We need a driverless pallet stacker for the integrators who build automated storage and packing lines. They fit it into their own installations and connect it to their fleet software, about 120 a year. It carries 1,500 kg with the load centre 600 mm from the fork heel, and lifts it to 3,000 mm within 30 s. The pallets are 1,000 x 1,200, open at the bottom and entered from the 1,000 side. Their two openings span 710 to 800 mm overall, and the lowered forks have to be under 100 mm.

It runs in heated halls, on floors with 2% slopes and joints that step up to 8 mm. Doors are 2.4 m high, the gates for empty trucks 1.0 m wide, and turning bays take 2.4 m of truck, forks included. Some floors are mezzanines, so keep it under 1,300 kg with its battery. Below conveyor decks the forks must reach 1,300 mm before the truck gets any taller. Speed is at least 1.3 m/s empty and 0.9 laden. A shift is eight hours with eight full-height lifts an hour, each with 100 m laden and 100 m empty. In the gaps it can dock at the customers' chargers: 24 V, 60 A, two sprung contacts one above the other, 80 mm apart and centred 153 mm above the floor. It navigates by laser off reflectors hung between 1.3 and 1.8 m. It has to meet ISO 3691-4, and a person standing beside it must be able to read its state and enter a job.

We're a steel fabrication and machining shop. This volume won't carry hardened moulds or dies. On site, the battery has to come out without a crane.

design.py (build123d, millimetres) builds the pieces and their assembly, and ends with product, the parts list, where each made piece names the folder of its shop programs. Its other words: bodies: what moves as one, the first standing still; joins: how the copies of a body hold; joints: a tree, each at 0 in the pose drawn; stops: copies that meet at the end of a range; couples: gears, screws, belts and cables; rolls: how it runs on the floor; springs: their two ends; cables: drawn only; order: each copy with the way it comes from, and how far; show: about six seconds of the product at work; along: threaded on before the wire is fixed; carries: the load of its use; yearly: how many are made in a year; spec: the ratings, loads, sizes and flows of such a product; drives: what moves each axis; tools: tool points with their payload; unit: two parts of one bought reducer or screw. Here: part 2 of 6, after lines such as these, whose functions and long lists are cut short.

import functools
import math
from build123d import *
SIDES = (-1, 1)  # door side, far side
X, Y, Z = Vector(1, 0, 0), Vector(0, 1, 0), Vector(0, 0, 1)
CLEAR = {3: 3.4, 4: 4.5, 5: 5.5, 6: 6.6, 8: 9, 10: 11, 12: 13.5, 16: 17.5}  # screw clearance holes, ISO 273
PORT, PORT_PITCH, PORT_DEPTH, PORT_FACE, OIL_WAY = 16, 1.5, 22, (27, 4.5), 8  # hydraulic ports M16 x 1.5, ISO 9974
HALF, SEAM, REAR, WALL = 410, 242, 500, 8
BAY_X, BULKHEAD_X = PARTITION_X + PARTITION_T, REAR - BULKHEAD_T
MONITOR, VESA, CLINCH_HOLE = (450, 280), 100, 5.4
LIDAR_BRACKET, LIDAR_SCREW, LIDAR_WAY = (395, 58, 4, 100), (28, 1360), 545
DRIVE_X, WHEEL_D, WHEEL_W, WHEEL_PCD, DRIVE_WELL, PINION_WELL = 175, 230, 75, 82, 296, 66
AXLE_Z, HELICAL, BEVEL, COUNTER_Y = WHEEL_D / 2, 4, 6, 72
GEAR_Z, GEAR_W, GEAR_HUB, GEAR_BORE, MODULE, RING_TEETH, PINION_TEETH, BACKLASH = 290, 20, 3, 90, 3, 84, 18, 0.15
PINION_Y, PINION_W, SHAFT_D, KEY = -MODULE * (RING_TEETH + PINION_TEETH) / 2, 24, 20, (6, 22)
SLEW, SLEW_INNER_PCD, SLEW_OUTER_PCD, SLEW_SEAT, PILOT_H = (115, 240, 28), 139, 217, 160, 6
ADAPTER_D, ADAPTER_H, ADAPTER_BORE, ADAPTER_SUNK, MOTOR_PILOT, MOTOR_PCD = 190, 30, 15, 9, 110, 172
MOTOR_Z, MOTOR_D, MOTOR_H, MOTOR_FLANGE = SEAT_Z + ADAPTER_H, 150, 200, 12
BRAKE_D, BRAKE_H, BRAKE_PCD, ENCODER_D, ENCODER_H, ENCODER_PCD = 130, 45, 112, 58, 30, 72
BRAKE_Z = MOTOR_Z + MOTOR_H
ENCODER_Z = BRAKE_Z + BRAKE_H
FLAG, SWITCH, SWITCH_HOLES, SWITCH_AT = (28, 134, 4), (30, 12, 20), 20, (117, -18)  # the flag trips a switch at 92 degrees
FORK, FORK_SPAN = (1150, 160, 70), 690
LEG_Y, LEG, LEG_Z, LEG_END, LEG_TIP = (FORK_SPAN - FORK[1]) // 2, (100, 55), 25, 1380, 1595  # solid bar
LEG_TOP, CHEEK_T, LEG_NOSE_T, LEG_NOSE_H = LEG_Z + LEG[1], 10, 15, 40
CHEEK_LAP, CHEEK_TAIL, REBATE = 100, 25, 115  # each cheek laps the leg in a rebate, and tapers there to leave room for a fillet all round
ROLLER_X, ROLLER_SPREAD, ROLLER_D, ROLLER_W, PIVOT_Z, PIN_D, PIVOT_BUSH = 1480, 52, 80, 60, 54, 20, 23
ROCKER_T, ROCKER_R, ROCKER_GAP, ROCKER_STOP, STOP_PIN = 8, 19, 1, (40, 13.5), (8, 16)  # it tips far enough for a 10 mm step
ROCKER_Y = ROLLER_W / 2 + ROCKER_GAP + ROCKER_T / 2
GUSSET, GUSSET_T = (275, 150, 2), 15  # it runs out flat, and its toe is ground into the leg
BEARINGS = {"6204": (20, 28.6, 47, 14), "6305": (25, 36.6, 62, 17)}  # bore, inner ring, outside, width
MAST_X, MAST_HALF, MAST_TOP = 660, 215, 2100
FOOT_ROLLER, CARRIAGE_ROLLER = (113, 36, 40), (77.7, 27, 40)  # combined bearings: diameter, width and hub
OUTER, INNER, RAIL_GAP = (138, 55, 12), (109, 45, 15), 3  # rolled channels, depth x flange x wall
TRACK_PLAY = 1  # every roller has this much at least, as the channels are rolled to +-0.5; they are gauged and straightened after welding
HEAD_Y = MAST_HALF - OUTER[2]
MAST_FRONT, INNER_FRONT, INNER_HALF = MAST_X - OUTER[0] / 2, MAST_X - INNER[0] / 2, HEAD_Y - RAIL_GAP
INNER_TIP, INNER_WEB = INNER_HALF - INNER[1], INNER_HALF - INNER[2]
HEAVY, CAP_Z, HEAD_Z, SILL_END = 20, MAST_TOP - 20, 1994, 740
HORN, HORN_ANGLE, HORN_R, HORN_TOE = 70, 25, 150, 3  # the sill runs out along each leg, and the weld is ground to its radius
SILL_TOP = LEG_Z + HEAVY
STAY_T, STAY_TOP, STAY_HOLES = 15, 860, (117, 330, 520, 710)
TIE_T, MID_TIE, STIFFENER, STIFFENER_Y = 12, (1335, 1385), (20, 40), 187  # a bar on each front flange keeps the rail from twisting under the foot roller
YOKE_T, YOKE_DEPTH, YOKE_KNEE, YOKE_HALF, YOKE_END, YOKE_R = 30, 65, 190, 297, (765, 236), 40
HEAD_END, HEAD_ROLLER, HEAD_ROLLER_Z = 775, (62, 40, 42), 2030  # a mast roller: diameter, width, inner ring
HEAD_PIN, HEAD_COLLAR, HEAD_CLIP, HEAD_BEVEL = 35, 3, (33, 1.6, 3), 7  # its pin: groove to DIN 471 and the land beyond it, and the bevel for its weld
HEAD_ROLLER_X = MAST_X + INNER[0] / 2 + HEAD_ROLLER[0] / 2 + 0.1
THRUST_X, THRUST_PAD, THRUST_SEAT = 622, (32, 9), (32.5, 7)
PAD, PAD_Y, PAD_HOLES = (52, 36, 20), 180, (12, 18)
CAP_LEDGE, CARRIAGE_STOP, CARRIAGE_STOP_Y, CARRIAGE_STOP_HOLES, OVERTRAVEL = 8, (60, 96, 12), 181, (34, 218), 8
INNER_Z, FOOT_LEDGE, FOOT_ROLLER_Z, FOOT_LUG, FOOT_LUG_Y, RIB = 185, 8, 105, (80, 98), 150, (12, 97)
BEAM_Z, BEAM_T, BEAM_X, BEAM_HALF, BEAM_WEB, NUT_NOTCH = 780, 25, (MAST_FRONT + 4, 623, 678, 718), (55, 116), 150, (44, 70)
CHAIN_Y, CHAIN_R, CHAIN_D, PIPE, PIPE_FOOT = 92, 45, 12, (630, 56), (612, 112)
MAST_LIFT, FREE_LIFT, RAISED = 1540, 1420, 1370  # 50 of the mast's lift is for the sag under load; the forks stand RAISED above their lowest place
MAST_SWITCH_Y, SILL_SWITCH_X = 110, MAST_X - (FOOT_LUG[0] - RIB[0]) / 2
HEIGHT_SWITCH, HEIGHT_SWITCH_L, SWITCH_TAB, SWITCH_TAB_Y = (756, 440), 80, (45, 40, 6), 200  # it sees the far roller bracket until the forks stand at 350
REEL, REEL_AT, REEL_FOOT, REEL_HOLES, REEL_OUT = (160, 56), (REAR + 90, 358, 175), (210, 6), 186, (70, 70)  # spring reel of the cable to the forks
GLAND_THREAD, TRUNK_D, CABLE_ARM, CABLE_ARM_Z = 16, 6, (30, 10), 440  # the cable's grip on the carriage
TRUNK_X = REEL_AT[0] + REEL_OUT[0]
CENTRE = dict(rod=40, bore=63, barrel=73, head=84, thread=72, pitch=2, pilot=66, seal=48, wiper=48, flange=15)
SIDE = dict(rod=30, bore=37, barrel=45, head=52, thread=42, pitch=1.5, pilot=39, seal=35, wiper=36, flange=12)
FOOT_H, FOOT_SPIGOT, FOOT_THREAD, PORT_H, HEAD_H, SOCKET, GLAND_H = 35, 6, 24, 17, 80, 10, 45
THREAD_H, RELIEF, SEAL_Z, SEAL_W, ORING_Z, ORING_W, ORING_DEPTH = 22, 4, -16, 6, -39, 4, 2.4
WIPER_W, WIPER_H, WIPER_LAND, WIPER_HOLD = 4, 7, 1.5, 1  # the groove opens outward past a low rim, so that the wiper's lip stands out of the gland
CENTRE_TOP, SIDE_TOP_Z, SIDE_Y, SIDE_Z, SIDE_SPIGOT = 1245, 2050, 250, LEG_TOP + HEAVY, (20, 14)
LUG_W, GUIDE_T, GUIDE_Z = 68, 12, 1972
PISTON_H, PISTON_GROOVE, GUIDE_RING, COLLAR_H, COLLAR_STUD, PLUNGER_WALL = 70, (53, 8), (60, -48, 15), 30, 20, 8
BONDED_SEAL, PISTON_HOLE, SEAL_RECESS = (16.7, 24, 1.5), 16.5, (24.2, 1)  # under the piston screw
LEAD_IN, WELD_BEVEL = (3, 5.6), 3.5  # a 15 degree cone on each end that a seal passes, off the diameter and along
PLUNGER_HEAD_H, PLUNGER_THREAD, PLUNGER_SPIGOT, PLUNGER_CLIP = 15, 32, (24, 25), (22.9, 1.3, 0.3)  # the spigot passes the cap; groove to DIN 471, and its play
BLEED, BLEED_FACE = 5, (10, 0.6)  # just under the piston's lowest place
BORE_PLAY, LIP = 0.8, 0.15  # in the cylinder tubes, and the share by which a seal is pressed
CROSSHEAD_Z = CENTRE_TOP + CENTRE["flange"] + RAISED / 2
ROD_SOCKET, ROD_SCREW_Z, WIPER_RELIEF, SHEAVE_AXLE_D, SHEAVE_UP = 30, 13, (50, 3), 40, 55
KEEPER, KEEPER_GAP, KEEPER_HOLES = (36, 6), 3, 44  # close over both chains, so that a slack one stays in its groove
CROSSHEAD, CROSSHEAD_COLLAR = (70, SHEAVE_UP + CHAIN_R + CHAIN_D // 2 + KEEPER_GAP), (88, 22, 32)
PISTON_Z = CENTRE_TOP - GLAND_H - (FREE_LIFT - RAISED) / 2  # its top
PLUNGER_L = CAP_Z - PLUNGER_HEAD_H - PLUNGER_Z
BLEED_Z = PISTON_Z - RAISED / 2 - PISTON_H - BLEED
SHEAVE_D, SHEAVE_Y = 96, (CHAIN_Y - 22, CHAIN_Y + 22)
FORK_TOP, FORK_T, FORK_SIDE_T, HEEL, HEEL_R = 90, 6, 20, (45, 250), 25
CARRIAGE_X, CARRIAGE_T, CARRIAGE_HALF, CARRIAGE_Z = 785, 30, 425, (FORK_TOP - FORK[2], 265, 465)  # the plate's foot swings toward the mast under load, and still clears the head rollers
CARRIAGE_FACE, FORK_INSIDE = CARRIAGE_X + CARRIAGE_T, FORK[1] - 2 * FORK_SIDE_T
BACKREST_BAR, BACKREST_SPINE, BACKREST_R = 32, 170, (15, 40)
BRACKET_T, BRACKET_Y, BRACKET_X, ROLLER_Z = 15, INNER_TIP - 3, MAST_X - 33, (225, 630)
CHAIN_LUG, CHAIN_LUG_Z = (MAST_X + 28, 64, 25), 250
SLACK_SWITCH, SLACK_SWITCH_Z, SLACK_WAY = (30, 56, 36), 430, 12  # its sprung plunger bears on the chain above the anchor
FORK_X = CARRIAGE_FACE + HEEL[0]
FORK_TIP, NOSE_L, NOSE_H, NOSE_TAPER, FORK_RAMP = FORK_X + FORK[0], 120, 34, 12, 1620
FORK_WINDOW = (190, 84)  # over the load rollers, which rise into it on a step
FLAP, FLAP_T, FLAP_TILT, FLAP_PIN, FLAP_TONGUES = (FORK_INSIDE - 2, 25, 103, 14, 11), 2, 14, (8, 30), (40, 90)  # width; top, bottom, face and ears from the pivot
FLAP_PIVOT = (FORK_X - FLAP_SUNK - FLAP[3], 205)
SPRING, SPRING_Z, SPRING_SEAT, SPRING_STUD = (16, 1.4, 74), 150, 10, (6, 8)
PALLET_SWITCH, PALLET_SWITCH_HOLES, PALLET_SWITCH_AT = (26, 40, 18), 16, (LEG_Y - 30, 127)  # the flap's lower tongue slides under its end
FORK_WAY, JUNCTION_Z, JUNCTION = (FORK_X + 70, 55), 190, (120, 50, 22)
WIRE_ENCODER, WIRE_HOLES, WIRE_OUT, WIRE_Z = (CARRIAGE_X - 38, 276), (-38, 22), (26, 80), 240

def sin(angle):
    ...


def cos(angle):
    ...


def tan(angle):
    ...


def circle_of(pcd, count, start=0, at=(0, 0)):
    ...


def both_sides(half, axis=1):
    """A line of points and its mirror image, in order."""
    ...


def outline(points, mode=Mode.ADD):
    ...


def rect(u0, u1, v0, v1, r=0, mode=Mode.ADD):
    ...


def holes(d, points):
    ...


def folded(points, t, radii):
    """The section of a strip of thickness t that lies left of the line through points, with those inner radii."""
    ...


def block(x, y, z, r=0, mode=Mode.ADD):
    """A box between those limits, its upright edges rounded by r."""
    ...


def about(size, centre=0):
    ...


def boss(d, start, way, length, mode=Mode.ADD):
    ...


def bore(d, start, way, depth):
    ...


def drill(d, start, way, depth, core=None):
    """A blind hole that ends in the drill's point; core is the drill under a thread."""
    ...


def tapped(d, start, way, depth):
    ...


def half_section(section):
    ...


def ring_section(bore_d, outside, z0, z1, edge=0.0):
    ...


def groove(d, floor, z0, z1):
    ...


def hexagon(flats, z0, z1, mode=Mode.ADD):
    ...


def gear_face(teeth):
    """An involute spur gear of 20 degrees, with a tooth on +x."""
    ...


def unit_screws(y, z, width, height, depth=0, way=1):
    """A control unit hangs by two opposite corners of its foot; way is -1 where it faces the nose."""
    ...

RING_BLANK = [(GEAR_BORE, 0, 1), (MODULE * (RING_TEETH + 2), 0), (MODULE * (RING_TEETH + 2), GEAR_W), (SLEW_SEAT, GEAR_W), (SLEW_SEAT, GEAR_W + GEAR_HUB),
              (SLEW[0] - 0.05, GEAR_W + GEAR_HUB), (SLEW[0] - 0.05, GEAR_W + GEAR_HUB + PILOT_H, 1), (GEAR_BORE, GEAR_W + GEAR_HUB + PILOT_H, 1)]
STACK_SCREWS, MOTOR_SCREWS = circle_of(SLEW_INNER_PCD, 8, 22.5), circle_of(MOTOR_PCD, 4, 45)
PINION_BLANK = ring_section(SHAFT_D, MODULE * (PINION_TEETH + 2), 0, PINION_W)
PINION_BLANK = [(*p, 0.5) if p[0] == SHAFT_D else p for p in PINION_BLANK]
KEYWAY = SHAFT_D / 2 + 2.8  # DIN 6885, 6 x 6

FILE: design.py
def make_ring_gear():
    with BuildPart() as gear:
        with BuildSketch():
            add(gear_face(RING_TEETH))
            holes(SLEW_SEAT, [(0, 0)])
        extrude(amount=GEAR_W)
        revolve(half_section([(min(p[0], SLEW_SEAT), *p[1:]) for p in RING_BLANK if p != (SLEW_SEAT, GEAR_W)]), Axis.Z)
        with Locations(*((x, y, GEAR_W + GEAR_HUB) for x, y in STACK_SCREWS)):
            Hole(CLEAR[8] / 2)
    return gear.part


def make_steering_pinion():
    with BuildPart() as gear:
        extrude(gear_face(PINION_TEETH), PINION_W, dir=Z)
        revolve(half_section([(p[0] * 2, *p[1:]) if p[0] > SHAFT_D else p for p in PINION_BLANK]), Axis.Z, mode=Mode.INTERSECT)
        block((0, KEYWAY), about(KEY[0]), (0, PINION_W), mode=Mode.SUBTRACT)
    return gear.part


ADAPTER_SECTION = [(60, -PILOT_H, 1), (SLEW[0] - 0.05, -PILOT_H, 1), (SLEW[0] - 0.05, 0), (SLEW_SEAT, 0), (SLEW_SEAT, GEAR_HUB), (ADAPTER_D, GEAR_HUB, 1), (ADAPTER_D, ADAPTER_H, 1),
                   (MOTOR_PILOT, ADAPTER_H, 1), (MOTOR_PILOT, ADAPTER_H - PILOT_H), (60, ADAPTER_H - PILOT_H, 1)]


def make_motor_adapter():
    with BuildPart() as adapter:
        revolve(half_section(ADAPTER_SECTION), Axis.Z)
        with Locations(*((x, y, ADAPTER_H) for x, y in STACK_SCREWS)):
            CounterBoreHole(CLEAR[8] / 2, ADAPTER_BORE / 2, ADAPTER_SUNK)
        with Locations(*((x, y, ADAPTER_H) for x, y in MOTOR_SCREWS)):
            Hole(4)
    return adapter.part


def make_steering_flag():
    width, reach, t = FLAG
    with BuildPart() as flag:
        with BuildSketch():
            Circle(ADAPTER_D / 2 + 3)
            outline([(0, 0), (reach, reach * tan(35)), (reach, reach), (-reach, reach), (-reach, reach * tan(35))], Mode.INTERSECT)
            rect(*about(width), MOTOR_PCD / 2, reach, 3)
            holes(MOTOR_D + 4, [(0, 0)])
            holes(CLEAR[8], MOTOR_SCREWS[:2])
        extrude(amount=t)
    return flag.part


# Legs


WIRE_SCREWS = [(WIRE_ENCODER[0] + WIRE_HOLES[0], y) for y in about(WIRE_HOLES[1], WIRE_ENCODER[1])]
ROCKER_STOPS = [(ROLLER_X + s * ROCKER_STOP[0], PIVOT_Z + ROCKER_STOP[1]) for s in SIDES]  # over the rocker, which drops out when its pin is drawn


def make_leg():
    with BuildPart() as leg:
        with BuildSketch(Plane.YZ):
            Rectangle(*LEG)
        extrude(amount=LEG_END - BAY_X)
        for s in SIDES:
            block((LEG_END - REBATE - BAY_X, LEG_END - BAY_X), about(CHEEK_T, s * (LEG[0] - CHEEK_T) / 2), about(LEG[1]), mode=Mode.SUBTRACT)
        for x, y in WIRE_SCREWS:  # in both legs, so that they are alike
            tapped(4, (x - BAY_X, y - LEG_Y, LEG[1] / 2), -Z, 10)
    return leg.part


def make_leg_cheek():
    end, tail = LEG_TIP - LEG_NOSE_T, [(LEG_END - CHEEK_LAP, z, 5) for z in about(CHEEK_TAIL, LEG_Z + LEG[1] / 2)]
    with BuildPart() as cheek:
        with BuildSketch(Plane.XZ):
            outline([(LEG_END, LEG_Z), (end, LEG_Z), (end, LEG_Z + LEG_NOSE_H), (end - 45, LEG_TOP, 30), (LEG_END, LEG_TOP), *tail[::-1]])
            holes(PIN_D, [(ROLLER_X, PIVOT_Z)])
            holes(STOP_PIN[0], ROCKER_STOPS)
        extrude(amount=CHEEK_T / 2, both=True)
        bore(5, (ROLLER_X, 0, LEG_TOP), -Z, LEG_TOP - PIVOT_Z)  # set screw
    return cheek.part


def make_leg_nose():
    with BuildPart() as nose:
        with BuildSketch(Plane.YZ):
            rect(*about(LEG[0]), LEG_Z, LEG_Z + LEG_NOSE_H, 4)
        extrude(amount=LEG_NOSE_T)
    return nose.part


def make_leg_gusset():
    length, height, toe = GUSSET
    with BuildPart() as gusset:
        with BuildSketch(Plane.XZ):
            outline([(0, 0), (length, 0), (length, toe), (length / 2, height / 4, length), (GUSSET_T, height, 5), (0, height)])
        extrude(amount=GUSSET_T / 2, both=True)
    return gusset.part


ROLLER_DROP, AXLE_SEAT = PIVOT_Z - ROLLER_D / 2, PIN_D + 0.1
ROCKER_ARM = ROCKER_R - ROLLER_DROP  # the height of its arms over the pivot
ROCKER_SWING = round(math.degrees(math.atan2(*ROCKER_STOP[::-1]) - math.asin((ROCKER_ARM + STOP_PIN[0] / 2) / math.hypot(*ROCKER_STOP))), 1)


def make_rocker():  # it slips over the axles' ends, with a set screw on each
    with BuildPart() as rocker:
        with BuildSketch(Plane.XZ):
            reach, low = ROLLER_SPREAD + ROCKER_R, -ROLLER_DROP - ROCKER_R
            outline(both_sides([(reach, low, ROCKER_R - 2), (reach, ROCKER_ARM, ROCKER_R - 2), (1.5 * ROCKER_R, ROCKER_ARM, 5), (ROCKER_R / 2, ROCKER_R, ROCKER_R)], 0))
            holes(PIVOT_BUSH, [(0, 0)])
            holes(AXLE_SEAT, [(s * ROLLER_SPREAD, -ROLLER_DROP) for s in SIDES])
        extrude(amount=ROCKER_T / 2, both=True)
        for s in SIDES:
            bore(4, (s * reach, 0, -ROLLER_DROP), -X * s, ROCKER_R)
    return rocker.part


ROLLER_AXLE_SECTION = ring_section(0, PIN_D + 0.01, *about(2 * ROCKER_Y + ROCKER_T), 1)  # k5, for bearing 6204
ROCKER_PIN_SECTION = ring_section(0, PIN_D - 0.02, *about(LEG[0]), 1)


def make_roller_axle():
    with BuildPart() as axle:
        revolve(half_section(ROLLER_AXLE_SECTION), Axis.Z)
    return axle.part


def make_rocker_pin():
    with BuildPart() as pin:
        revolve(half_section(ROCKER_PIN_SECTION), Axis.Z)
    return pin.part


# Outer mast


def make_mast_sill():
    half, end, bend = LEG_Y - LEG[0] / 2, SILL_END + HORN, HORN / 2
    horn = [(end, half), (end, half - HORN_TOE), (SILL_END + bend, half - HORN_TOE, HORN_R), (SILL_END, half - HORN_TOE - bend * tan(HORN_ANGLE), 8)]
    with BuildPart() as sill:
        with BuildSketch():
            outline(both_sides([(REAR, half), *horn]))
            holes(4, [(SILL_SWITCH_X, y) for y in about(SWITCH_HOLES)])
        extrude(amount=HEAVY)
    return sill.part


def make_mast_stay():
    with BuildPart() as stay:
        with BuildSketch(Plane.XZ):
            rect(REAR, MAST_FRONT, SILL_TOP, STAY_TOP)
            holes(50, [((REAR + MAST_FRONT) / 2, z) for z in STAY_HOLES])
        extrude(amount=STAY_T / 2, both=True)
    return stay.part


def channel(depth, flange, wall):
    """A mast channel: its back on the x axis, open toward +y."""
    with BuildSketch() as sketch:
        rect(*about(depth), 0, flange)
        rect(*about(depth - 2 * wall), wall, flange, mode=Mode.SUBTRACT)
    return sketch.sketch


def make_outer_rail():
    with BuildPart() as rail:
        extrude(channel(*OUTER), HEAD_Z - SILL_TOP, dir=Z)
    return rail.part


def make_inner_rail():
    with BuildPart() as rail:
        extrude(channel(*INNER), CAP_Z - INNER_Z, dir=Z)
    return rail.part


def make_rail_stiffener():
    with BuildPart() as bar:
        with BuildSketch():
            Rectangle(*STIFFENER)
        extrude(amount=HEAD_Z - MID_TIE[1])
    return bar.part


def make_rail_head():
    """z = 0 is the roller's height, and y = 0 the face toward the inner mast. It ends below the fillet round the inner rail's top."""
    half = HEAD_ROLLER_Z - HEAD_Z
    with BuildPart() as head:
        with BuildSketch(Plane.XZ):
            outline(both_sides([(MAST_FRONT, half), (HEAD_END, half, 15)]))
            holes(HEAD_PIN, [(HEAD_ROLLER_X, 0)])
            holes(16, [(THRUST_X, 0)])
        extrude(amount=-HEAVY)
        bore(THRUST_SEAT[0], (THRUST_X, 0, 0), Y, THRUST_SEAT[1])
    return head.part


HEAD_SEAT, HEAD_CLIP_Z = HEAD_PIN - 0.03, HEAD_COLLAR + HEAD_ROLLER[1] + 0.1
HEAD_STUB_SECTION = [(0, -HEAVY), (HEAD_SEAT, -HEAVY, HEAD_BEVEL), *groove(HEAD_SEAT, HEAD_ROLLER[2], 0, HEAD_COLLAR), *groove(HEAD_SEAT, HEAD_CLIP[0], HEAD_CLIP_Z, HEAD_CLIP_Z + HEAD_CLIP[1]),
                     (HEAD_SEAT, HEAD_CLIP_Z + sum(HEAD_CLIP[1:]), 0.5), (0, HEAD_CLIP_Z + sum(HEAD_CLIP[1:]))]


def make_head_roller_stub():  # welded into the rail head and dressed flush; the roller goes on once the inner mast is in
    with BuildPart() as stub:
        revolve(half_section(HEAD_STUB_SECTION), Axis.Z)
    return stub.part


THRUST_PAD_SECTION = ring_section(0, THRUST_PAD[0], 0, THRUST_PAD[1], 1)


def make_thrust_pad():  # guides the inner mast sideways
    with BuildPart() as pad:
        revolve(half_section(THRUST_PAD_SECTION), Axis.Z)
    return pad.part


YOKE_Z, PAD_X = CAP_Z - YOKE_T, INNER_FRONT - TRACK_PLAY - PAD[0]
PAD_SCREWS = [(PAD_X + PAD_HOLES[0], y) for s in SIDES for y in about(PAD_HOLES[1], s * PAD_Y)]


def make_top_tie():  # the closed mast stands on it
    front, side, well = MAST_FRONT - YOKE_DEPTH, HEAD_Y + HEAVY, SIDE["head"] / 2 + 2
    notch = [(MAST_X - well, side), (MAST_X - well, SIDE_Y + well, well - 1), (MAST_X + well, SIDE_Y + well, well - 1), (MAST_X + well, side)]
    with BuildPart() as tie:
        with BuildSketch():
            outline(both_sides([(MAST_FRONT, side), *notch, (YOKE_END[0], side), (*YOKE_END, 5), *((x, YOKE_HALF, YOKE_R) for x in about(2 * well, MAST_X)[::-1]), (front, YOKE_KNEE, YOKE_R)]))
            holes(CLEAR[6], PAD_SCREWS)
        extrude(amount=YOKE_T)
    return tie.part


def make_mid_tie():
    with BuildPart() as tie:
        with BuildSketch(Plane.YZ):
            rect(*about(2 * MAST_HALF - 20), *MID_TIE, 3)
            holes(8, [(s * LIDAR_SCREW[0], LIDAR_SCREW[1]) for s in SIDES])
        extrude(amount=TIE_T)
        for y in about(SWITCH_HOLES, MAST_SWITCH_Y):
            tapped(4, (TIE_T / 2, y, MID_TIE[1]), -Z, 12)
    return tie.part


def make_wear_pad():
    with BuildPart() as pad:
        with BuildSketch():
            rect(0, PAD[0], *about(PAD[1]))
            holes(6, [(PAD_HOLES[0], y) for y in about(PAD_HOLES[1])])
        extrude(amount=-PAD[2])
    return pad.part


def make_switch_tab():
    root, (length, height, t) = MAST_FRONT + OUTER[0], SWITCH_TAB
    with BuildPart() as tab:
        with BuildSketch(Plane.XZ):
            outline(both_sides([(root, height / 2), (root + length, height / 2, 8)]))
            holes(18.5, [(HEIGHT_SWITCH[0], 0)])  # for an M18 switch
        extrude(amount=t / 2, both=True)
    return tab.part


def make_cylinder_lug():
    with BuildPart() as lug:
        with BuildSketch():
            outline([(-LUG_W / 2, MAST_HALF - SIDE_Y), (LUG_W / 2, MAST_HALF - SIDE_Y), (LUG_W / 2, LUG_W / 2, 10), (-LUG_W / 2, LUG_W / 2, 10)])
            holes(SIDE_SPIGOT[0] + 0.5, [(0, 0)])
        extrude(amount=HEAVY)
        bore(6, (LUG_W / 2, 0, HEAVY - SIDE_SPIGOT[1] / 2), -X, LUG_W / 2)
    return lug.part


def make_cylinder_guide():
    r = SIDE_Y - MAST_HALF + 1
    with BuildPart() as guide:
        with BuildSketch():
            outline([(-r, 1 - r), (r, 1 - r), (r, r, r - 1), (-r, r, r - 1)])
            holes(SIDE["head"] + 0.6, [(0, 0)])
        extrude(amount=GUIDE_T)
    return guide.part


# Inner mast


def make_inner_foot():
    """It covers the web and both flanges of each inner rail but for a ledge, and is welded from below with a 7 fillet on that ledge.
    The flanges also have an 8 fillet inside and round their tips; the web has none inside, as the lower carriage roller comes down into that corner."""
    wide, narrow = INNER[0] / 2, INNER[0] / 2 - FOOT_LEDGE
    side = [(wide, INNER_TIP + 2), (narrow, INNER_TIP + 2, 5), (narrow, INNER_HALF - FOOT_LEDGE, 3)]
    with BuildPart() as foot:
        with BuildSketch():
            outline(both_sides(both_sides(side, 0)))
            holes(CLEAR[12], [(0, 0)])
        extrude(amount=HEAVY)
    return foot.part


def make_foot_lug():
    width, height = FOOT_LUG
    with BuildPart() as lug:
        with BuildSketch(Plane.XZ):
            top = INNER_Z - HEAVY - FOOT_ROLLER_Z
            outline([(-width / 2, top), (-width / 2, top - height, 5), (width / 2, top - height, 5), (width / 2, top)])
            holes(FOOT_ROLLER[2] + 0.3, [(0, 0)])
        extrude(amount=BRACKET_T / 2, both=True)
    return lug.part


def make_foot_rib():
    with BuildPart() as rib:
        with BuildSketch(Plane.YZ):
            rect(*about(2 * FOOT_LUG_Y - BRACKET_T), -RIB[1], 0)
        extrude(amount=RIB[0] / 2, both=True)
    return rib.part


def make_anchor_beam():
    front, arm, wide, ring = BEAM_X
    with BuildPart() as beam:
        with BuildSketch():
            outline(both_sides([(front, INNER_TIP), (arm, INNER_TIP), (arm, BEAM_HALF[1], 3), (wide, BEAM_HALF[1], 15), (wide, BEAM_HALF[0], 5), (ring, BEAM_HALF[0] - 20, 20)]))
            holes(CENTRE["barrel"] + 1.5, [(MAST_X, 0)])
            holes(CLEAR[12], [(MAST_X - CHAIN_R, s * CHAIN_Y) for s in SIDES])
            holes(CLEAR[12], [PIPE])
        extrude(amount=BEAM_T)
    return beam.part


def make_anchor_web():  # under the beam and in line with the chains: it carries their pull into the rails' front flanges
    with BuildPart() as web:
        with BuildSketch(Plane.YZ):
            rect(*about(2 * INNER_TIP), -BEAM_WEB, 0)
            for s in SIDES:
                rect(*about(NUT_NOTCH[0], s * CHAIN_Y), -NUT_NOTCH[1], NUT_NOTCH[1], 15, Mode.SUBTRACT)
        extrude(amount=INNER[2])
    return web.part


CARRIAGE_STOP_SCREWS = [(x, s * CARRIAGE_STOP_HOLES[1]) for s in SIDES for x in about(CARRIAGE_STOP_HOLES[0], MAST_X)]


def make_mast_cap():
    """Open to the back, so that carriage and centre cylinder go in through it. It covers the web and both flanges of each inner rail
    but for a ledge, and is welded with a 10 fillet outside and a 7 fillet on that ledge."""
    back, ear, web = MAST_FRONT + OUTER[0], SIDE_Y + 22, INNER_WEB + CAP_LEDGE
    flanges = about(INNER[0] - 2 * (INNER[2] - CAP_LEDGE), MAST_X)
    with BuildPart() as cap:
        with BuildSketch():
            outline(both_sides([(MAST_FRONT - TIE_T, MAST_HALF, 10), (MAST_X - 18, ear, 15), (MAST_X + 18, ear, 15), (back, MAST_HALF, 10), (back, INNER_TIP + 2, 5), (flanges[1], INNER_TIP + 2, 3),
                                (flanges[1], web, 5), (flanges[0], web, 5), (flanges[0], INNER_TIP - 5, 3), (INNER_FRONT, INNER_TIP - 25, 20)]))
            holes(PLUNGER_SPIGOT[0] + 0.5, [(MAST_X, s * SIDE_Y) for s in SIDES])
            holes(10, CARRIAGE_STOP_SCREWS)
        extrude(amount=HEAVY)
    return cap.part


def make_carriage_stop():  # it closes the track, and meets the roller bracket with the upper roller still in its rail
    with BuildPart() as stop:
        with BuildSketch():
            RectangleRounded(*CARRIAGE_STOP[:2], 6)
            holes(CLEAR[10], [(x - MAST_X, y - CARRIAGE_STOP_Y) for x, y in CARRIAGE_STOP_SCREWS[2:]])
        extrude(amount=CARRIAGE_STOP[2])
    return stop.part


# Cylinders: each piece's z = 0 is the face that it stands on, but for the cylinder heads and the piston, where it is the top


def foot_section(c):  # bevelled for the weld, which is dressed flush to pass the anchor beam or cylinder guide
    below = [(0, -SIDE_SPIGOT[1]), (SIDE_SPIGOT[0], -SIDE_SPIGOT[1], 1), (SIDE_SPIGOT[0], 0)] if c is SIDE else [(0, 0)]
    spigot, top = c["bore"] - 0.4, FOOT_H + FOOT_SPIGOT
    return below + [(c["barrel"], 0, 1), (c["barrel"], FOOT_H, WELD_BEVEL if c is CENTRE else 2), (spigot, FOOT_H), (spigot, top, 1), (0, top)]


def riser_of(c):
    """How far from the axis the oil way rises from the port."""
    return c["barrel"] / 2 - PORT_DEPTH + OIL_WAY / 2


def make_cylinder_foot(c):
    with BuildPart() as foot:
        revolve(half_section(foot_section(c)), Axis.Z)
        drill(PORT, (c["barrel"] / 2, 0, PORT_H), -X, PORT_DEPTH, PORT - PORT_PITCH)
        bore(PORT_FACE[0], (c["barrel"] / 2, 0, PORT_H), -X, PORT_FACE[1])
        bore(OIL_WAY, (riser_of(c), 0, FOOT_H + FOOT_SPIGOT), -Z, FOOT_H + FOOT_SPIGOT - PORT_H)
        if c is CENTRE:
            tapped(12, (0, 0, 0), Z, FOOT_THREAD)
    return foot.part


def barrel_length(c):
    return (CENTRE_TOP - INNER_Z if c is CENTRE else SIDE_TOP_Z - SIDE_Z) - FOOT_H - HEAD_H + SOCKET


def barrel_section(c):
    """The centre barrel's mouth leads the piston seal in; no seal enters the side barrels."""
    top = barrel_length(c)
    mouth = [(c["bore"] + LEAD_IN[0], top), (c["bore"], top - LEAD_IN[1])] if c is CENTRE else [(c["bore"], top)]
    return [(c["bore"], 0), (c["barrel"], 0), (c["barrel"], top), *mouth]


BLEED_AT = Vector(CENTRE["barrel"] / 2, 0, BLEED_Z - INNER_Z - FOOT_H)


def make_barrel(c):
    with BuildPart() as barrel:
        revolve(half_section(barrel_section(c)), Axis.Z)
        if c is CENTRE:
            bore(BLEED_FACE[0], BLEED_AT, -X, BLEED_FACE[1])
            bore(BLEED, BLEED_AT, -X, c["barrel"] - c["bore"])
    return barrel.part


def head_section(c):
    thread, land, seat = -THREAD_H - 2, -THREAD_H - 2 - RELIEF, -GLAND_H - 1
    throat = [(c["pilot"], SOCKET - HEAD_H)] if c is CENTRE else [(c["pilot"], seat), (c["bore"] + 0.5, seat), (c["bore"] + 0.5, SOCKET - HEAD_H)]  # the piston seal passes untouched
    return [(c["barrel"] + 0.3, -HEAD_H, 0.5), (c["head"], -HEAD_H, 1), (c["head"], 0, 0.5), (c["thread"], 0), (c["thread"], thread), (c["thread"] + 1, thread), (c["thread"] + 1, land),
            (c["pilot"], land, 0.75), *throat, (c["barrel"] + 0.3, SOCKET - HEAD_H)]


VENT_Z = -GLAND_H - 6


def make_cylinder_head(c):
    with BuildPart() as head:
        revolve(half_section(head_section(c)), Axis.Z)
        if c is CENTRE:  # vent of the rod side
            bore(3, (0, 0, VENT_Z), X, c["head"])
    return head.part


def wiper_z(c):
    return c["flange"] - WIPER_LAND - WIPER_W


def gland_section(c):
    guide, pilot, neck, rim = c["rod"] + 0.08, c["pilot"] - 0.06, c["thread"] - 1.5 * c["pitch"], c["wiper"] - 2 * WIPER_HOLD
    return [(guide, -GLAND_H, 0.5), (pilot, -GLAND_H, 1), *groove(pilot, c["pilot"] - 2 * ORING_DEPTH, ORING_Z, ORING_Z + ORING_W), (pilot, -THREAD_H), (c["thread"], -THREAD_H, 1),
            (c["thread"], -RELIEF), (neck, -RELIEF), (neck, 0), (c["head"], 0), (c["head"], c["flange"], 1), (rim, c["flange"], 0.5),
            *groove(rim, c["wiper"], wiper_z(c) + WIPER_W, wiper_z(c))[:3], (guide, wiper_z(c)), *groove(guide, c["seal"], SEAL_Z + SEAL_W, SEAL_Z)]


def spanner_holes(c):
    return circle_of((c["head"] + c["wiper"]) / 2, 2)


def make_gland(c):
    with BuildPart() as gland:
        revolve(half_section(gland_section(c)), Axis.Z)
        for x, y in spanner_holes(c):
            drill(4, (x, y, c["flange"]), -Z, 5)
    return gland.part


PISTON_D, SEAL_SEAT = CENTRE["bore"] - BORE_PLAY, PISTON_GROOVE[1] - PISTON_H
PISTON_SECTION = [(PISTON_HOLE, SEAL_RECESS[1] - PISTON_H), (SEAL_RECESS[0], SEAL_RECESS[1] - PISTON_H), (SEAL_RECESS[0], -PISTON_H), (PISTON_D, -PISTON_H, 1),
                  *groove(PISTON_D, PISTON_GROOVE[0], SEAL_SEAT, SEAL_SEAT + SEAL_W), *groove(PISTON_D, *GUIDE_RING[:2], sum(GUIDE_RING[1:])),
                  (PISTON_D, 0, 1), (CENTRE["rod"] + 0.3, 0, 0.5), (CENTRE["rod"] + 0.3, -SOCKET), (PISTON_HOLE, -SOCKET)]

ROD_LENGTH = CROSSHEAD_Z + ROD_SOCKET - PISTON_Z + SOCKET
COLLAR_SECTION = [(OIL_WAY, -COLLAR_H), (SIDE["bore"] - BORE_PLAY, -COLLAR_H, 1), (SIDE["bore"] - BORE_PLAY, 0, 0.5), (13, 0), (13, RELIEF), (16, RELIEF), (16, COLLAR_STUD, 1.5), (OIL_WAY, COLLAR_STUD)]


def make_piston():
    with BuildPart() as piston:
        revolve(half_section(PISTON_SECTION), Axis.Z)
    return piston.part


def seal_lead(d, end):
    return [(d, end - LEAD_IN[1]), (d - LEAD_IN[0], end)]


ROD_SECTION, ROD_THREAD = [(0, 0), (CENTRE["rod"], 0, 0.5), *seal_lead(CENTRE["rod"], ROD_LENGTH), (0, ROD_LENGTH)], 40


def make_centre_rod():
    with BuildPart() as rod:
        revolve(half_section(ROD_SECTION), Axis.Z)
        tapped(16, (0, 0, 0), Z, ROD_THREAD)
    return rod.part


PLUNGER_BORE, PLUNGER_END, CLIP_SEAT = SIDE["rod"] - 2 * PLUNGER_WALL, PLUNGER_HEAD_H + PLUNGER_SPIGOT[1], PLUNGER_HEAD_H + HEAVY + PLUNGER_CLIP[2]
PLUNGER_HEAD_SECTION = [(OIL_WAY, -FOOT_SPIGOT), (PLUNGER_BORE - 0.4, -FOOT_SPIGOT, 0.5), (PLUNGER_BORE - 0.4, 0), (SIDE["rod"], 0, WELD_BEVEL), *seal_lead(SIDE["rod"], PLUNGER_HEAD_H),
                        (PLUNGER_SPIGOT[0], PLUNGER_HEAD_H), *groove(PLUNGER_SPIGOT[0], PLUNGER_CLIP[0], CLIP_SEAT, CLIP_SEAT + PLUNGER_CLIP[1]), (PLUNGER_SPIGOT[0], PLUNGER_END, 0.5), (OIL_WAY, PLUNGER_END)]


def make_plunger():  # hollow: oil rises through the far one to the centre cylinder, and the near one is bled at its plug
    with BuildPart() as plunger:
        with BuildSketch():
            Circle(SIDE["rod"] / 2)
            holes(PLUNGER_BORE, [(0, 0)])
        extrude(amount=PLUNGER_L)
        bore(16, (0, 0, 0), Z, PLUNGER_THREAD)
    return plunger.part


def make_plunger_head():  # welded on before the tube is ground and chromed; the weld stays above the gland
    with BuildPart() as head:
        revolve(half_section(PLUNGER_HEAD_SECTION), Axis.Z)
        drill(PORT, (0, 0, PLUNGER_END), -Z, PORT_DEPTH, PORT - PORT_PITCH)  # M16 x 1.5 port in the turned end face, ISO 9974
    return head.part


def make_plunger_collar():
    with BuildPart() as collar:
        revolve(half_section(COLLAR_SECTION), Axis.Z)
    return collar.part


ROD_SEAT = CENTRE["rod"] + 0.3
CROSSHEAD_SECTION = [(WIPER_RELIEF[0], 0), (CROSSHEAD[0], 0, 1), *groove(CROSSHEAD[0], *CROSSHEAD_COLLAR), (*CROSSHEAD, 1), (0, CROSSHEAD[1]), (0, ROD_SOCKET), (ROD_SEAT, ROD_SOCKET),
                     (ROD_SEAT, WIPER_RELIEF[1], 0.5), WIPER_RELIEF]
KEEPER_SCREWS = [(0, y) for y in about(KEEPER_HOLES)]


def make_crosshead():
    with BuildPart() as head:
        revolve(half_section(CROSSHEAD_SECTION), Axis.Z)
        bore(SHEAVE_AXLE_D, (0, -CROSSHEAD[0], SHEAVE_UP), Y, 2 * CROSSHEAD[0])
        bore(8, (0, 0, SHEAVE_UP), Z, CROSSHEAD[1])  # set screws
        bore(8, (0, 0, ROD_SCREW_Z), X, CROSSHEAD[0])
        for x, y in KEEPER_SCREWS:
            tapped(8, (x, y, CROSSHEAD[1]), -Z, 20)
    return head.part


def make_chain_keeper():
    with BuildPart() as keeper:
        with BuildSketch():
            RectangleRounded(KEEPER[0], 2 * SHEAVE_Y[1], 8)
            holes(CLEAR[8], KEEPER_SCREWS)
        extrude(amount=KEEPER[1])
    return keeper.part


SHEAVE_BORE, SHEAVE_RING, SHEAVE_SEAT, SHEAVE_BEARING_W = BEARINGS["6305"]
SEAT_Y = about(2 * SHEAVE_BEARING_W, CHAIN_Y)
AXLE_END = [(SHEAVE_AXLE_D - 0.03, SHEAVE_Y[0] - 2, 1), (32, SHEAVE_Y[0] - 2), (32, SEAT_Y[0]), (SHEAVE_BORE + 0.01, SEAT_Y[0]),
            *groove(SHEAVE_BORE + 0.01, 23.9, SEAT_Y[1], SEAT_Y[1] + 1.3), (SHEAVE_BORE + 0.01, SHEAVE_Y[1] + 1, 1), (0, SHEAVE_Y[1] + 1)]  # groove to DIN 471
SHEAVE_AXLE_SECTION = [(p[0], -p[1], *p[2:]) for p in AXLE_END[::-1]] + AXLE_END
TREAD_D = 2 * CHAIN_R - CHAIN_D
SHEAVE_FIT, SHEAVE_SHOULDER, BORE_GROOVE = SHEAVE_SEAT - 0.024, 55, 65  # N7, as the outer rings turn under load
SHEAVE_SECTION = [(SHEAVE_SHOULDER, SHEAVE_Y[0], 1), (SHEAVE_D, SHEAVE_Y[0], 0.5), *groove(SHEAVE_D, TREAD_D, *about(26, CHAIN_Y)), (SHEAVE_D, SHEAVE_Y[1], 1),
                  (SHEAVE_FIT, SHEAVE_Y[1], 0.5), *groove(SHEAVE_FIT, BORE_GROOVE, SEAT_Y[1] + 2.15, SEAT_Y[1]), (SHEAVE_FIT, SEAT_Y[0]), (SHEAVE_SHOULDER, SEAT_Y[0])]  # groove to DIN 472


def make_sheave_axle():
    with BuildPart() as axle:
        revolve(half_section(SHEAVE_AXLE_SECTION), Axis.Z)
    return axle.part


def make_sheave():
    with BuildPart() as sheave:
        revolve(half_section(SHEAVE_SECTION), Axis.Z)
    return sheave.part


# Carriage and forks


JUNCTION_UNIT = (0, JUNCTION_Z, *JUNCTION)
FORK_UNDER = FORK_TOP - FORK_T
SLACK_SCREWS = [(s * CHAIN_Y, z) for s in SIDES for z in about(SLACK_SWITCH[1] - 12, SLACK_SWITCH_Z)]
PALLET_SWITCH_SCREWS = [(y, PALLET_SWITCH_AT[1]) for s in SIDES for y in about(PALLET_SWITCH_HOLES, s * PALLET_SWITCH_AT[0])]


def make_carriage_plate():
    (low, shoulder, top), (r, root) = CARRIAGE_Z, BACKREST_R
    side, head = CARRIAGE_HALF - BACKREST_BAR, top - BACKREST_BAR
    with BuildPart() as plate:
        with BuildSketch(Plane.YZ):
            outline(both_sides([(CARRIAGE_HALF, low, 3), (CARRIAGE_HALF, top, 30)], 0))
            for s in SIDES:
                outline([(s * BACKREST_SPINE, shoulder, root), (s * side, shoulder, r), (s * side, head, r), (s * BACKREST_SPINE, head, r)], Mode.SUBTRACT)
                rect(*about(FORK_INSIDE, s * LEG_Y), 0, FORK_UNDER, 5, Mode.SUBTRACT)
            holes(SLACK_WAY, [(s * CHAIN_Y, SLACK_SWITCH_Z) for s in SIDES])
        extrude(amount=CARRIAGE_T)
        tapped(6, (0, WIRE_ENCODER[1], WIRE_Z), X, 16)
        for y, z in SLACK_SCREWS:
            tapped(4, (0, y, z), X, 12)
        for y, z in unit_screws(*JUNCTION_UNIT) + PALLET_SWITCH_SCREWS:
            tapped(4, (CARRIAGE_T, y, z), -X, 12)
        for s in SIDES:  # spring seats
            drill(SPRING[0] + 0.5, (CARRIAGE_T, s * LEG_Y, SPRING_Z), -X, SPRING_SEAT)
    return plate.part


def make_roller_bracket():  # at full free lift its top stands OVERTRAVEL under the carriage stop
    r = MAST_X - BRACKET_X
    low, high = ROLLER_Z[0] - r, MAST_TOP - OVERTRAVEL - FREE_LIFT
    with BuildPart() as bracket:
        with BuildSketch(Plane.XZ):
            outline([(CARRIAGE_X, SIDE_Z + 20), (CARRIAGE_X, CARRIAGE_Z[2]), (MAST_X + r, high, 20), (BRACKET_X, high, 20), (BRACKET_X, low, r - 2), (CARRIAGE_X - r, low, 40)])
            holes(CARRIAGE_ROLLER[2] + 0.3, [(MAST_X, z) for z in ROLLER_Z])
        extrude(amount=BRACKET_T / 2, both=True)
    return bracket.part


def make_chain_lug():
    front, inner, t = CHAIN_LUG
    with BuildPart() as lug:
        with BuildSketch():
            outline([(CARRIAGE_X, inner), (CARRIAGE_X, BRACKET_Y - BRACKET_T), (front, BRACKET_Y - BRACKET_T), (front, inner, 10)])
            holes(CLEAR[12], [(MAST_X + CHAIN_R, CHAIN_Y)])
        extrude(amount=t / 2, both=True)
    return lug.part


def make_cable_arm():
    width, t = CABLE_ARM
    with BuildPart() as arm:
        with BuildSketch():
            outline(both_sides([(CARRIAGE_X, width / 2), (TRUNK_X - width / 2, width / 2, 10)]))
            holes(GLAND_THREAD, [(TRUNK_X, 0)])
        extrude(amount=t)
    return arm.part


def make_fork_side():
    root, end = CARRIAGE_FACE, FORK_TIP - NOSE_L
    with BuildPart() as side:
        with BuildSketch(Plane.XZ):
            outline([(root, CARRIAGE_Z[0]), (FORK_RAMP, CARRIAGE_Z[0], 200), (end, FORK_UNDER - NOSE_H), (end, FORK_TOP), (FORK_X, FORK_TOP, HEEL_R), (FORK_X, HEEL[1], 12), (root, HEEL[1])])
            holes(FLAP_PIN[0], [FLAP_PIVOT])
            holes(FORK_SIDE_T, [FORK_WAY])
        extrude(amount=FORK_SIDE_T / 2, both=True)
    return side.part


FORK_NOSE = both_sides([(FORK_TIP - NOSE_L + FORK_T * sin(NOSE_TAPER), -FORK[1] / 2), (FORK_TIP, NOSE_L * tan(NOSE_TAPER) - FORK[1] / 2)])


def make_fork_top():  # it lies between the sides, so that no weld crosses the heel
    end = FORK_TIP - NOSE_L
    with BuildPart() as top:
        with BuildSketch():
            outline(both_sides([(CARRIAGE_FACE, -FORK_INSIDE / 2), (end, -FORK_INSIDE / 2), (end, -FORK[1] / 2), FORK_NOSE[0], (*FORK_NOSE[1], 2.5 * FORK_T)]))
            rect(*about(FORK_WINDOW[0], ROLLER_X), *about(FORK_WINDOW[1]), 15, Mode.SUBTRACT)
        extrude(amount=FORK_T)
    return top.part


def make_fork_nose():  # its ends are welded through to the fork sides and dressed flush, so that it carries the tip
    with BuildPart() as nose:
        with BuildSketch():
            folded(FORK_NOSE, FORK_T, 1.5 * FORK_T)
        extrude(amount=NOSE_H / 2, both=True)
        bore(18, (FORK_TIP, 0, 0), -X, FORK_T)  # M18 x 1 for the tip sensor
    return nose.part


FLAP_REACH = FLAP_PIVOT[0] - CARRIAGE_FACE


def make_pallet_flap():  # its upper tongue rests on the carriage plate, and its lower one meets it when pressed home; the ears stay clear of the forks' fillets
    width, above, below, face, ear = FLAP
    upper = (FLAP_REACH - above * sin(FLAP_TILT)) / cos(FLAP_TILT)
    with BuildPart() as flap:
        with BuildSketch(Plane.XY.offset(2 * FLAP_T - below)):
            folded(both_sides([(-ear, -width / 2), (face, -width / 2)]), FLAP_T, FLAP_T)
        extrude(amount=above + below - 4 * FLAP_T)
        for tongue, line in zip(FLAP_TONGUES, ([(face, 0), (face, above), (-upper, above)], [(-FLAP_REACH, -below), (face, -below), (face, 0)])):
            with BuildSketch(Plane.XZ):
                folded(line, FLAP_T, FLAP_T)
            extrude(amount=tongue / 2, both=True)
        bore(FLAP_PIN[0] + 0.3, (0, -width / 2, 0), Y, width)
    return flap.part


SPRING_X, FLAP_INSIDE = CARRIAGE_FACE - SPRING_SEAT, FLAP[3] - FLAP_T
SPRING_FITTED = FLAP_PIVOT[0] + FLAP_INSIDE / cos(FLAP_TILT) + (FLAP_PIVOT[1] - SPRING_Z - SPRING[0] / 2) * tan(FLAP_TILT) - SPRING_X
STUD_Z = (SPRING_Z - FLAP_PIVOT[1]) / cos(FLAP_TILT) - (FLAP_INSIDE - SPRING_STUD[1] / 2) * tan(FLAP_TILT)


def make_flap_spring():
    with BuildPart() as spring:
        revolve(half_section(ring_section(SPRING[0] - 2 * SPRING[1], SPRING[0], 0, SPRING_FITTED)), Axis.Z)
    return spring.part


# Standard parts

KEYS = {3: 2.5, 4: 3, 5: 4, 6: 5, 8: 6, 10: 8, 12: 10, 16: 14}
CAP_HEADS = {3: 5.5, 4: 7, 5: 8.5, 6: 10, 8: 13, 10: 16, 12: 18, 16: 24}
HEX_HEADS = {10: (16, 6.4), 12: (18, 7.5), 16: (24, 10)}


@functools.cache
def cap_screw(d, length):
    with BuildPart() as screw:
        revolve(half_section([(0, -length), (d, -length, d / 10), (d, 0), (CAP_HEADS[d], 0), (CAP_HEADS[d], d, d / 10), (0, d)]), Axis.Z)
        hexagon(KEYS[d], 0.45 * d, d, Mode.SUBTRACT)
    return screw.part


@functools.cache
def button_screw(d, length):
    with BuildPart() as screw:
        revolve(half_section([(0, -length), (d, -length, d / 10), (d, 0), (1.9 * d, 0), (1.9 * d, 0.08 * d), (1.6 * d, 0.3 * d), (0.8 * d, 0.55 * d), (0, 0.55 * d)]), Axis.Z)
        hexagon(0.6 * d, 0.2 * d, d, Mode.SUBTRACT)
    return screw.part


@functools.cache
def sunk_screw(d, length):
    with BuildPart() as screw:
        revolve(half_section([(0, -length), (d, -length, d / 10), (d, -0.62 * d), (2.24 * d, 0), (0, 0)]), Axis.Z)
        hexagon(0.6 * d, -0.44 * d, 0, Mode.SUBTRACT)
    return screw.part


@functools.cache
def tapping_screw(d, length):
    with BuildPart() as screw:
        revolve(half_section([(0, -length), (d, -length, d / 4), (d, 0), (1.9 * d, 0), (1.9 * d, 0.7 * d, d / 4), (0, 0.7 * d)]), Axis.Z)
    return screw.part


@functools.cache
def hex_bolt(d, length):
    with BuildPart() as bolt:
        revolve(half_section([(0, -length), (d, -length, 0.6), (d, 0), (0, 0)]), Axis.Z)
        hexagon(HEX_HEADS[d][0], 0, HEX_HEADS[d][1])
    return bolt.part


@functools.cache
def set_screw(d, length):
    with BuildPart() as screw:
        revolve(half_section([(0, -length), (d, -length, 0.6), (d, 0), (0, 0)]), Axis.Z)
        hexagon(d / 2, -0.6 * d, 0, Mode.SUBTRACT)
    return screw.part


@functools.cache
def nut(d, height, flats=None):
    with BuildPart() as part:
        hexagon(flats or HEX_HEADS[d][0], 0, height)
        bore(d, (0, 0, 0), Z, height)
    return part.part


@functools.cache
def ring(bore_d, outside, height, edge=0.0):
    """A washer, shim, seal, circlip, dowel or bearing ring, standing on z = 0."""
    with BuildPart() as part:
        revolve(half_section(ring_section(bore_d, outside, 0, height, edge)), Axis.Z)
    return part.part


@functools.cache
def bearing_ring(name, outer):
    bore_d, between, outside, width = BEARINGS[name]
    return ring(between + 0.1, outside, width, 0.3) if outer else ring(bore_d, between, width, 0.3)


@functools.cache
def o_ring(bore_d, cord):
    with BuildPart() as part:
        Torus((bore_d + cord) / 2, cord / 2)
    return part.part


@functools.cache
def spacer(d, length, stud):
    with BuildPart() as part:
        hexagon(CAP_HEADS[d], 0, length)
        boss(d, (0, 0, 0), -Z, stud)
        bore(d, (0, 0, length), -Z, 2 * d + 1)
    return part.part


@functools.cache
def turned(*section):
    """A round bought part, by its section."""
    with BuildPart() as part:
        revolve(half_section(section), Axis.Z)
    return part.part


@functools.cache
def circlip(bore_d, outside, t):
    with BuildPart() as clip:
        with BuildSketch():
            Circle(outside / 2)
            holes(bore_d, [(0, 0)])
            rect(0, outside, *about(bore_d / 4), mode=Mode.SUBTRACT)
        extrude(amount=t)
    return clip.part


def lip_seal(seat, running, height):
    """A seal at its free size: it sits on diameter seat, and its lip is pressed by what runs on the other."""
    lip = running + LIP * (running - seat)
    return turned((seat, 0), (lip, 0), (lip, height / 2), (running, height), (seat, height))


def wiper(c):
    """Its back snaps into the groove, and its lip leans out of the gland onto the rod."""
    rod, seat, back = c["rod"], c["wiper"], WIPER_W - 0.2
    return turned((rod + 1.5, 0), (seat, 0), (seat, back), (seat - 2 * WIPER_HOLD - 0.5, back), (rod + 1, WIPER_H), (rod - 0.5, WIPER_H), (rod + 1.5, back))


def grommet(hole, wall):
    return turned((hole - 6, -2.5, 0.6), (hole, -2.5), (hole + 2, -1), *groove(hole + 2, hole, 0, wall), (hole + 2, wall + 1), (hole, wall + 2.5), (hole - 6, wall + 2.5, 0.6))


def make_clinch_nut():
    return turned((4, -0.9), (CLINCH_HOLE, -0.9), (CLINCH_HOLE, 0), (7.9, 0), (7.9, 2), (4, 2))


def make_cable_gland():
    with BuildPart() as gland:
        revolve(half_section([(0, -8), (GLAND_THREAD, -8, 0.6), (GLAND_THREAD, 7), (20, 7), (20, 25, 3), (0, 25)]), Axis.Z)
        hexagon(19, 0, 4)
        bore(TRUNK_D, (0, 0, -8), Z, 33)
    return gland.part


def make_cable_reel():
    """Its origin is the middle of the drum."""
    (d, width), (height, t), back = REEL, REEL_FOOT, REAR - REEL_AT[0]
    with BuildPart() as reel:
        boss(d, (0, -width / 2, 0), Y, width)
        chamfer(reel.edges().filter_by(GeomType.CIRCLE), 4)
        block((back, back + t), about(width), about(height))
        block((back, 0), about(width - 16), about(d / 2))
        boss(16, (REEL_OUT[0], 0, 0), Z, REEL_OUT[1])
        for z in about(REEL_HOLES):
            bore(CLEAR[6], (back, 0, z), X, t)
    return reel.part


def make_key():
    with BuildPart() as key:
        with BuildSketch(Plane.YZ):
            SlotOverall(KEY[1], KEY[0], rotation=90)
        extrude(amount=KEY[0])
    return key.part


# The pieces of the gearbox and the traction motor have their origin on the floor under the steering axis

PLAY = 0.1  # round the shafts inside a bought unit
HEAD_UNDER, HELICAL_Z, CASE_Y, HUB_Y, AXLE_D = 236, (246, 266), (42, 116), (12, 30), 40
AXLE_BEARINGS, MOTOR_SHAFT, SHAFT_FLAT, SHAFT_END = (44, 98), 20, 8, 278
WHEEL_BOLTS = circle_of(WHEEL_PCD, 5, 90, (0, AXLE_Z))
PINION_R = COUNTER_Y / (1 + HELICAL)


def make_gearbox_case():
    axle, counter = Vector(0, 0, AXLE_Z), Vector(0, COUNTER_Y, 0)
    with BuildPart() as case:
        with BuildSketch(Plane.XY.offset(HEAD_UNDER)):
            Circle(84)
            with Locations((0, COUNTER_Y)):
                Circle(66)
        extrude(amount=GEAR_Z - HEAD_UNDER)
        boss(GEAR_BORE - 0.05, (0, 0, GEAR_Z), Z, PILOT_H)
        block(about(104), CASE_Y, (AXLE_Z, HEAD_UNDER), 14)
        boss(150, axle + Y * CASE_Y[0], Y, CASE_Y[1] - CASE_Y[0])
        boss(84, axle + Y * (HUB_Y[1] + 2), Y, 12)
        bore(68, axle + Y * (HUB_Y[1] + 2), Y, CASE_Y[1] - HUB_Y[1] - 5)
        bore(134, axle + Y * 60, Y, 37)
        bore(24 + PLAY, counter + Z * AXLE_Z, Z, HELICAL_Z[0] - AXLE_Z)
        bore(2 * (COUNTER_Y - PINION_R) + 3, counter + Z * (HELICAL_Z[0] - 1), Z, HELICAL_Z[1] - HELICAL_Z[0] + 2)
        bore(32 + PLAY, (0, 0, HELICAL_Z[0] - 1), Z, GEAR_Z)
        for x, y in STACK_SCREWS:
            bore(8, (x, y, GEAR_Z), -Z, 20)
    return case.part


def make_gearbox_input():
    with BuildPart() as shaft:
        boss(2 * PINION_R - 0.5, (0, 0, HELICAL_Z[0]), Z, HELICAL_Z[1] - HELICAL_Z[0] + 2)
        boss(32, (0, 0, HELICAL_Z[1] + 2), Z, 34)
        with BuildSketch(Plane.XY.offset(SHAFT_END)):
            Circle(MOTOR_SHAFT / 2)
            rect(SHAFT_FLAT, MOTOR_SHAFT, *about(MOTOR_SHAFT), mode=Mode.SUBTRACT)
        extrude(amount=30, mode=Mode.SUBTRACT)
    return shaft.part


def make_gearbox_countershaft():
    with BuildPart() as shaft:
        boss(21, (0, COUNTER_Y, AXLE_Z + 48), Z, 22)
        boss(24, (0, COUNTER_Y, AXLE_Z + 68), Z, HELICAL_Z[0] - AXLE_Z - 68)
        boss(2 * (COUNTER_Y - PINION_R) - 0.5, (0, COUNTER_Y, HELICAL_Z[0]), Z, HELICAL_Z[1] - HELICAL_Z[0])
    return shaft.part


def make_gearbox_axle():
    with BuildPart() as axle:
        boss(AXLE_D, (0, -4, AXLE_Z), Y, CASE_Y[1])
        boss(110, (0, HUB_Y[0], AXLE_Z), Y, HUB_Y[1] - HUB_Y[0])
        boss(21 * BEVEL, (0, COUNTER_Y + 11, AXLE_Z), Y, 13)
        for x, z in WHEEL_BOLTS:
            bore(12, (x, HUB_Y[0], z), Y, HUB_Y[1] - HUB_Y[0])
    return axle.part


def make_wheel_centre():
    half = WHEEL_W / 2
    with BuildPart() as centre:
        revolve(half_section([(AXLE_D + 0.1, -2), (150, -2), (166, -half), (186, -half), (186, half), (166, half), (150, HUB_Y[0]), (AXLE_D + 0.1, HUB_Y[0], 1)]), Axis.Z)
        for x, z in WHEEL_BOLTS:
            bore(CLEAR[12], (x, AXLE_Z - z, -2), Z, HUB_Y[0] + 2)
    return centre.part


def make_slewing_ring(outer):
    bore_d, outside, height = SLEW
    split_d = (bore_d + outside) // 2
    with BuildPart() as part:
        race = [(split_d + PLAY * outer + 2 * d, height / 2 + z) for d, z in ((0, -6), (6, 0), (0, 6))]
        section = [(split_d + PLAY, height), *race[::-1], (split_d + PLAY, 0), (outside, 0, 1), (outside, height, 1)] if outer else [(bore_d, height, 1), (bore_d, 0, 1), (split_d, 0), *race, (split_d, height)]
        revolve(half_section(section), Axis.Z)
        for x, y in circle_of(SLEW_OUTER_PCD if outer else SLEW_INNER_PCD, 8, 22.5):
            bore(8 if outer else CLEAR[8], (x, y, 0), Z, height)
    return part.part


BRAKE_SCREWS, ENCODER_SCREWS = circle_of(BRAKE_PCD, 3, 60), circle_of(ENCODER_PCD, 2, 90)
MOTOR_BEARINGS, TERMINAL_BOX = (MOTOR_Z + 2, BRAKE_Z - 16), (-104, 76, BRAKE_Z - 85, BRAKE_Z - 20)
PHASES = [Vector(-90, y, TERMINAL_BOX[3]) for y in (-24, 0, 24)]


def make_traction_stator():
    with BuildPart() as stator:
        revolve(half_section([(0, MOTOR_Z - 4), (MOTOR_PILOT - 0.05, MOTOR_Z - 4, 0.6), (MOTOR_PILOT - 0.05, MOTOR_Z), (ADAPTER_D, MOTOR_Z), (ADAPTER_D, MOTOR_Z + MOTOR_FLANGE), (MOTOR_D, MOTOR_Z + MOTOR_FLANGE),
                              *(p for z in range(MOTOR_Z + 35, BRAKE_Z - 25, 16) for p in groove(MOTOR_D, MOTOR_D - 10, z, z + 8)), (MOTOR_D, BRAKE_Z, 3), (0, BRAKE_Z)]), Axis.Z)
        block((TERMINAL_BOX[0], -55), about(TERMINAL_BOX[1]), TERMINAL_BOX[2:], 6)
        bore(MOTOR_SHAFT + 4, (0, 0, MOTOR_Z - 4), Z, MOTOR_H + 4)
        bore(81, (0, 0, MOTOR_Z + 24), Z, MOTOR_H - 48)
        for z in MOTOR_BEARINGS:
            bore(47, (0, 0, z), Z, 14)
        for x, y in MOTOR_SCREWS:
            bore(CLEAR[8], (x, y, MOTOR_Z), Z, MOTOR_FLANGE)
        for x, y in BRAKE_SCREWS:
            bore(6, (x, y, BRAKE_Z), -Z, 14)
    return stator.part


def make_traction_rotor():
    with BuildPart() as rotor:
        boss(MOTOR_SHAFT, (0, 0, SHAFT_END), Z, BRAKE_Z + 20 - SHAFT_END)
        boss(80, (0, 0, MOTOR_Z + 40), Z, MOTOR_H - 80)
        boss(10, (0, 0, BRAKE_Z), Z, BRAKE_H + 18)
        for z in (SHAFT_END, BRAKE_Z + 2):
            block((SHAFT_FLAT, MOTOR_SHAFT), about(MOTOR_SHAFT), (z, z + 30), mode=Mode.SUBTRACT)
        block((SHAFT_FLAT / 2, MOTOR_SHAFT), about(MOTOR_SHAFT), (ENCODER_Z + 4, ENCODER_Z + ENCODER_H), mode=Mode.SUBTRACT)
    return rotor.part
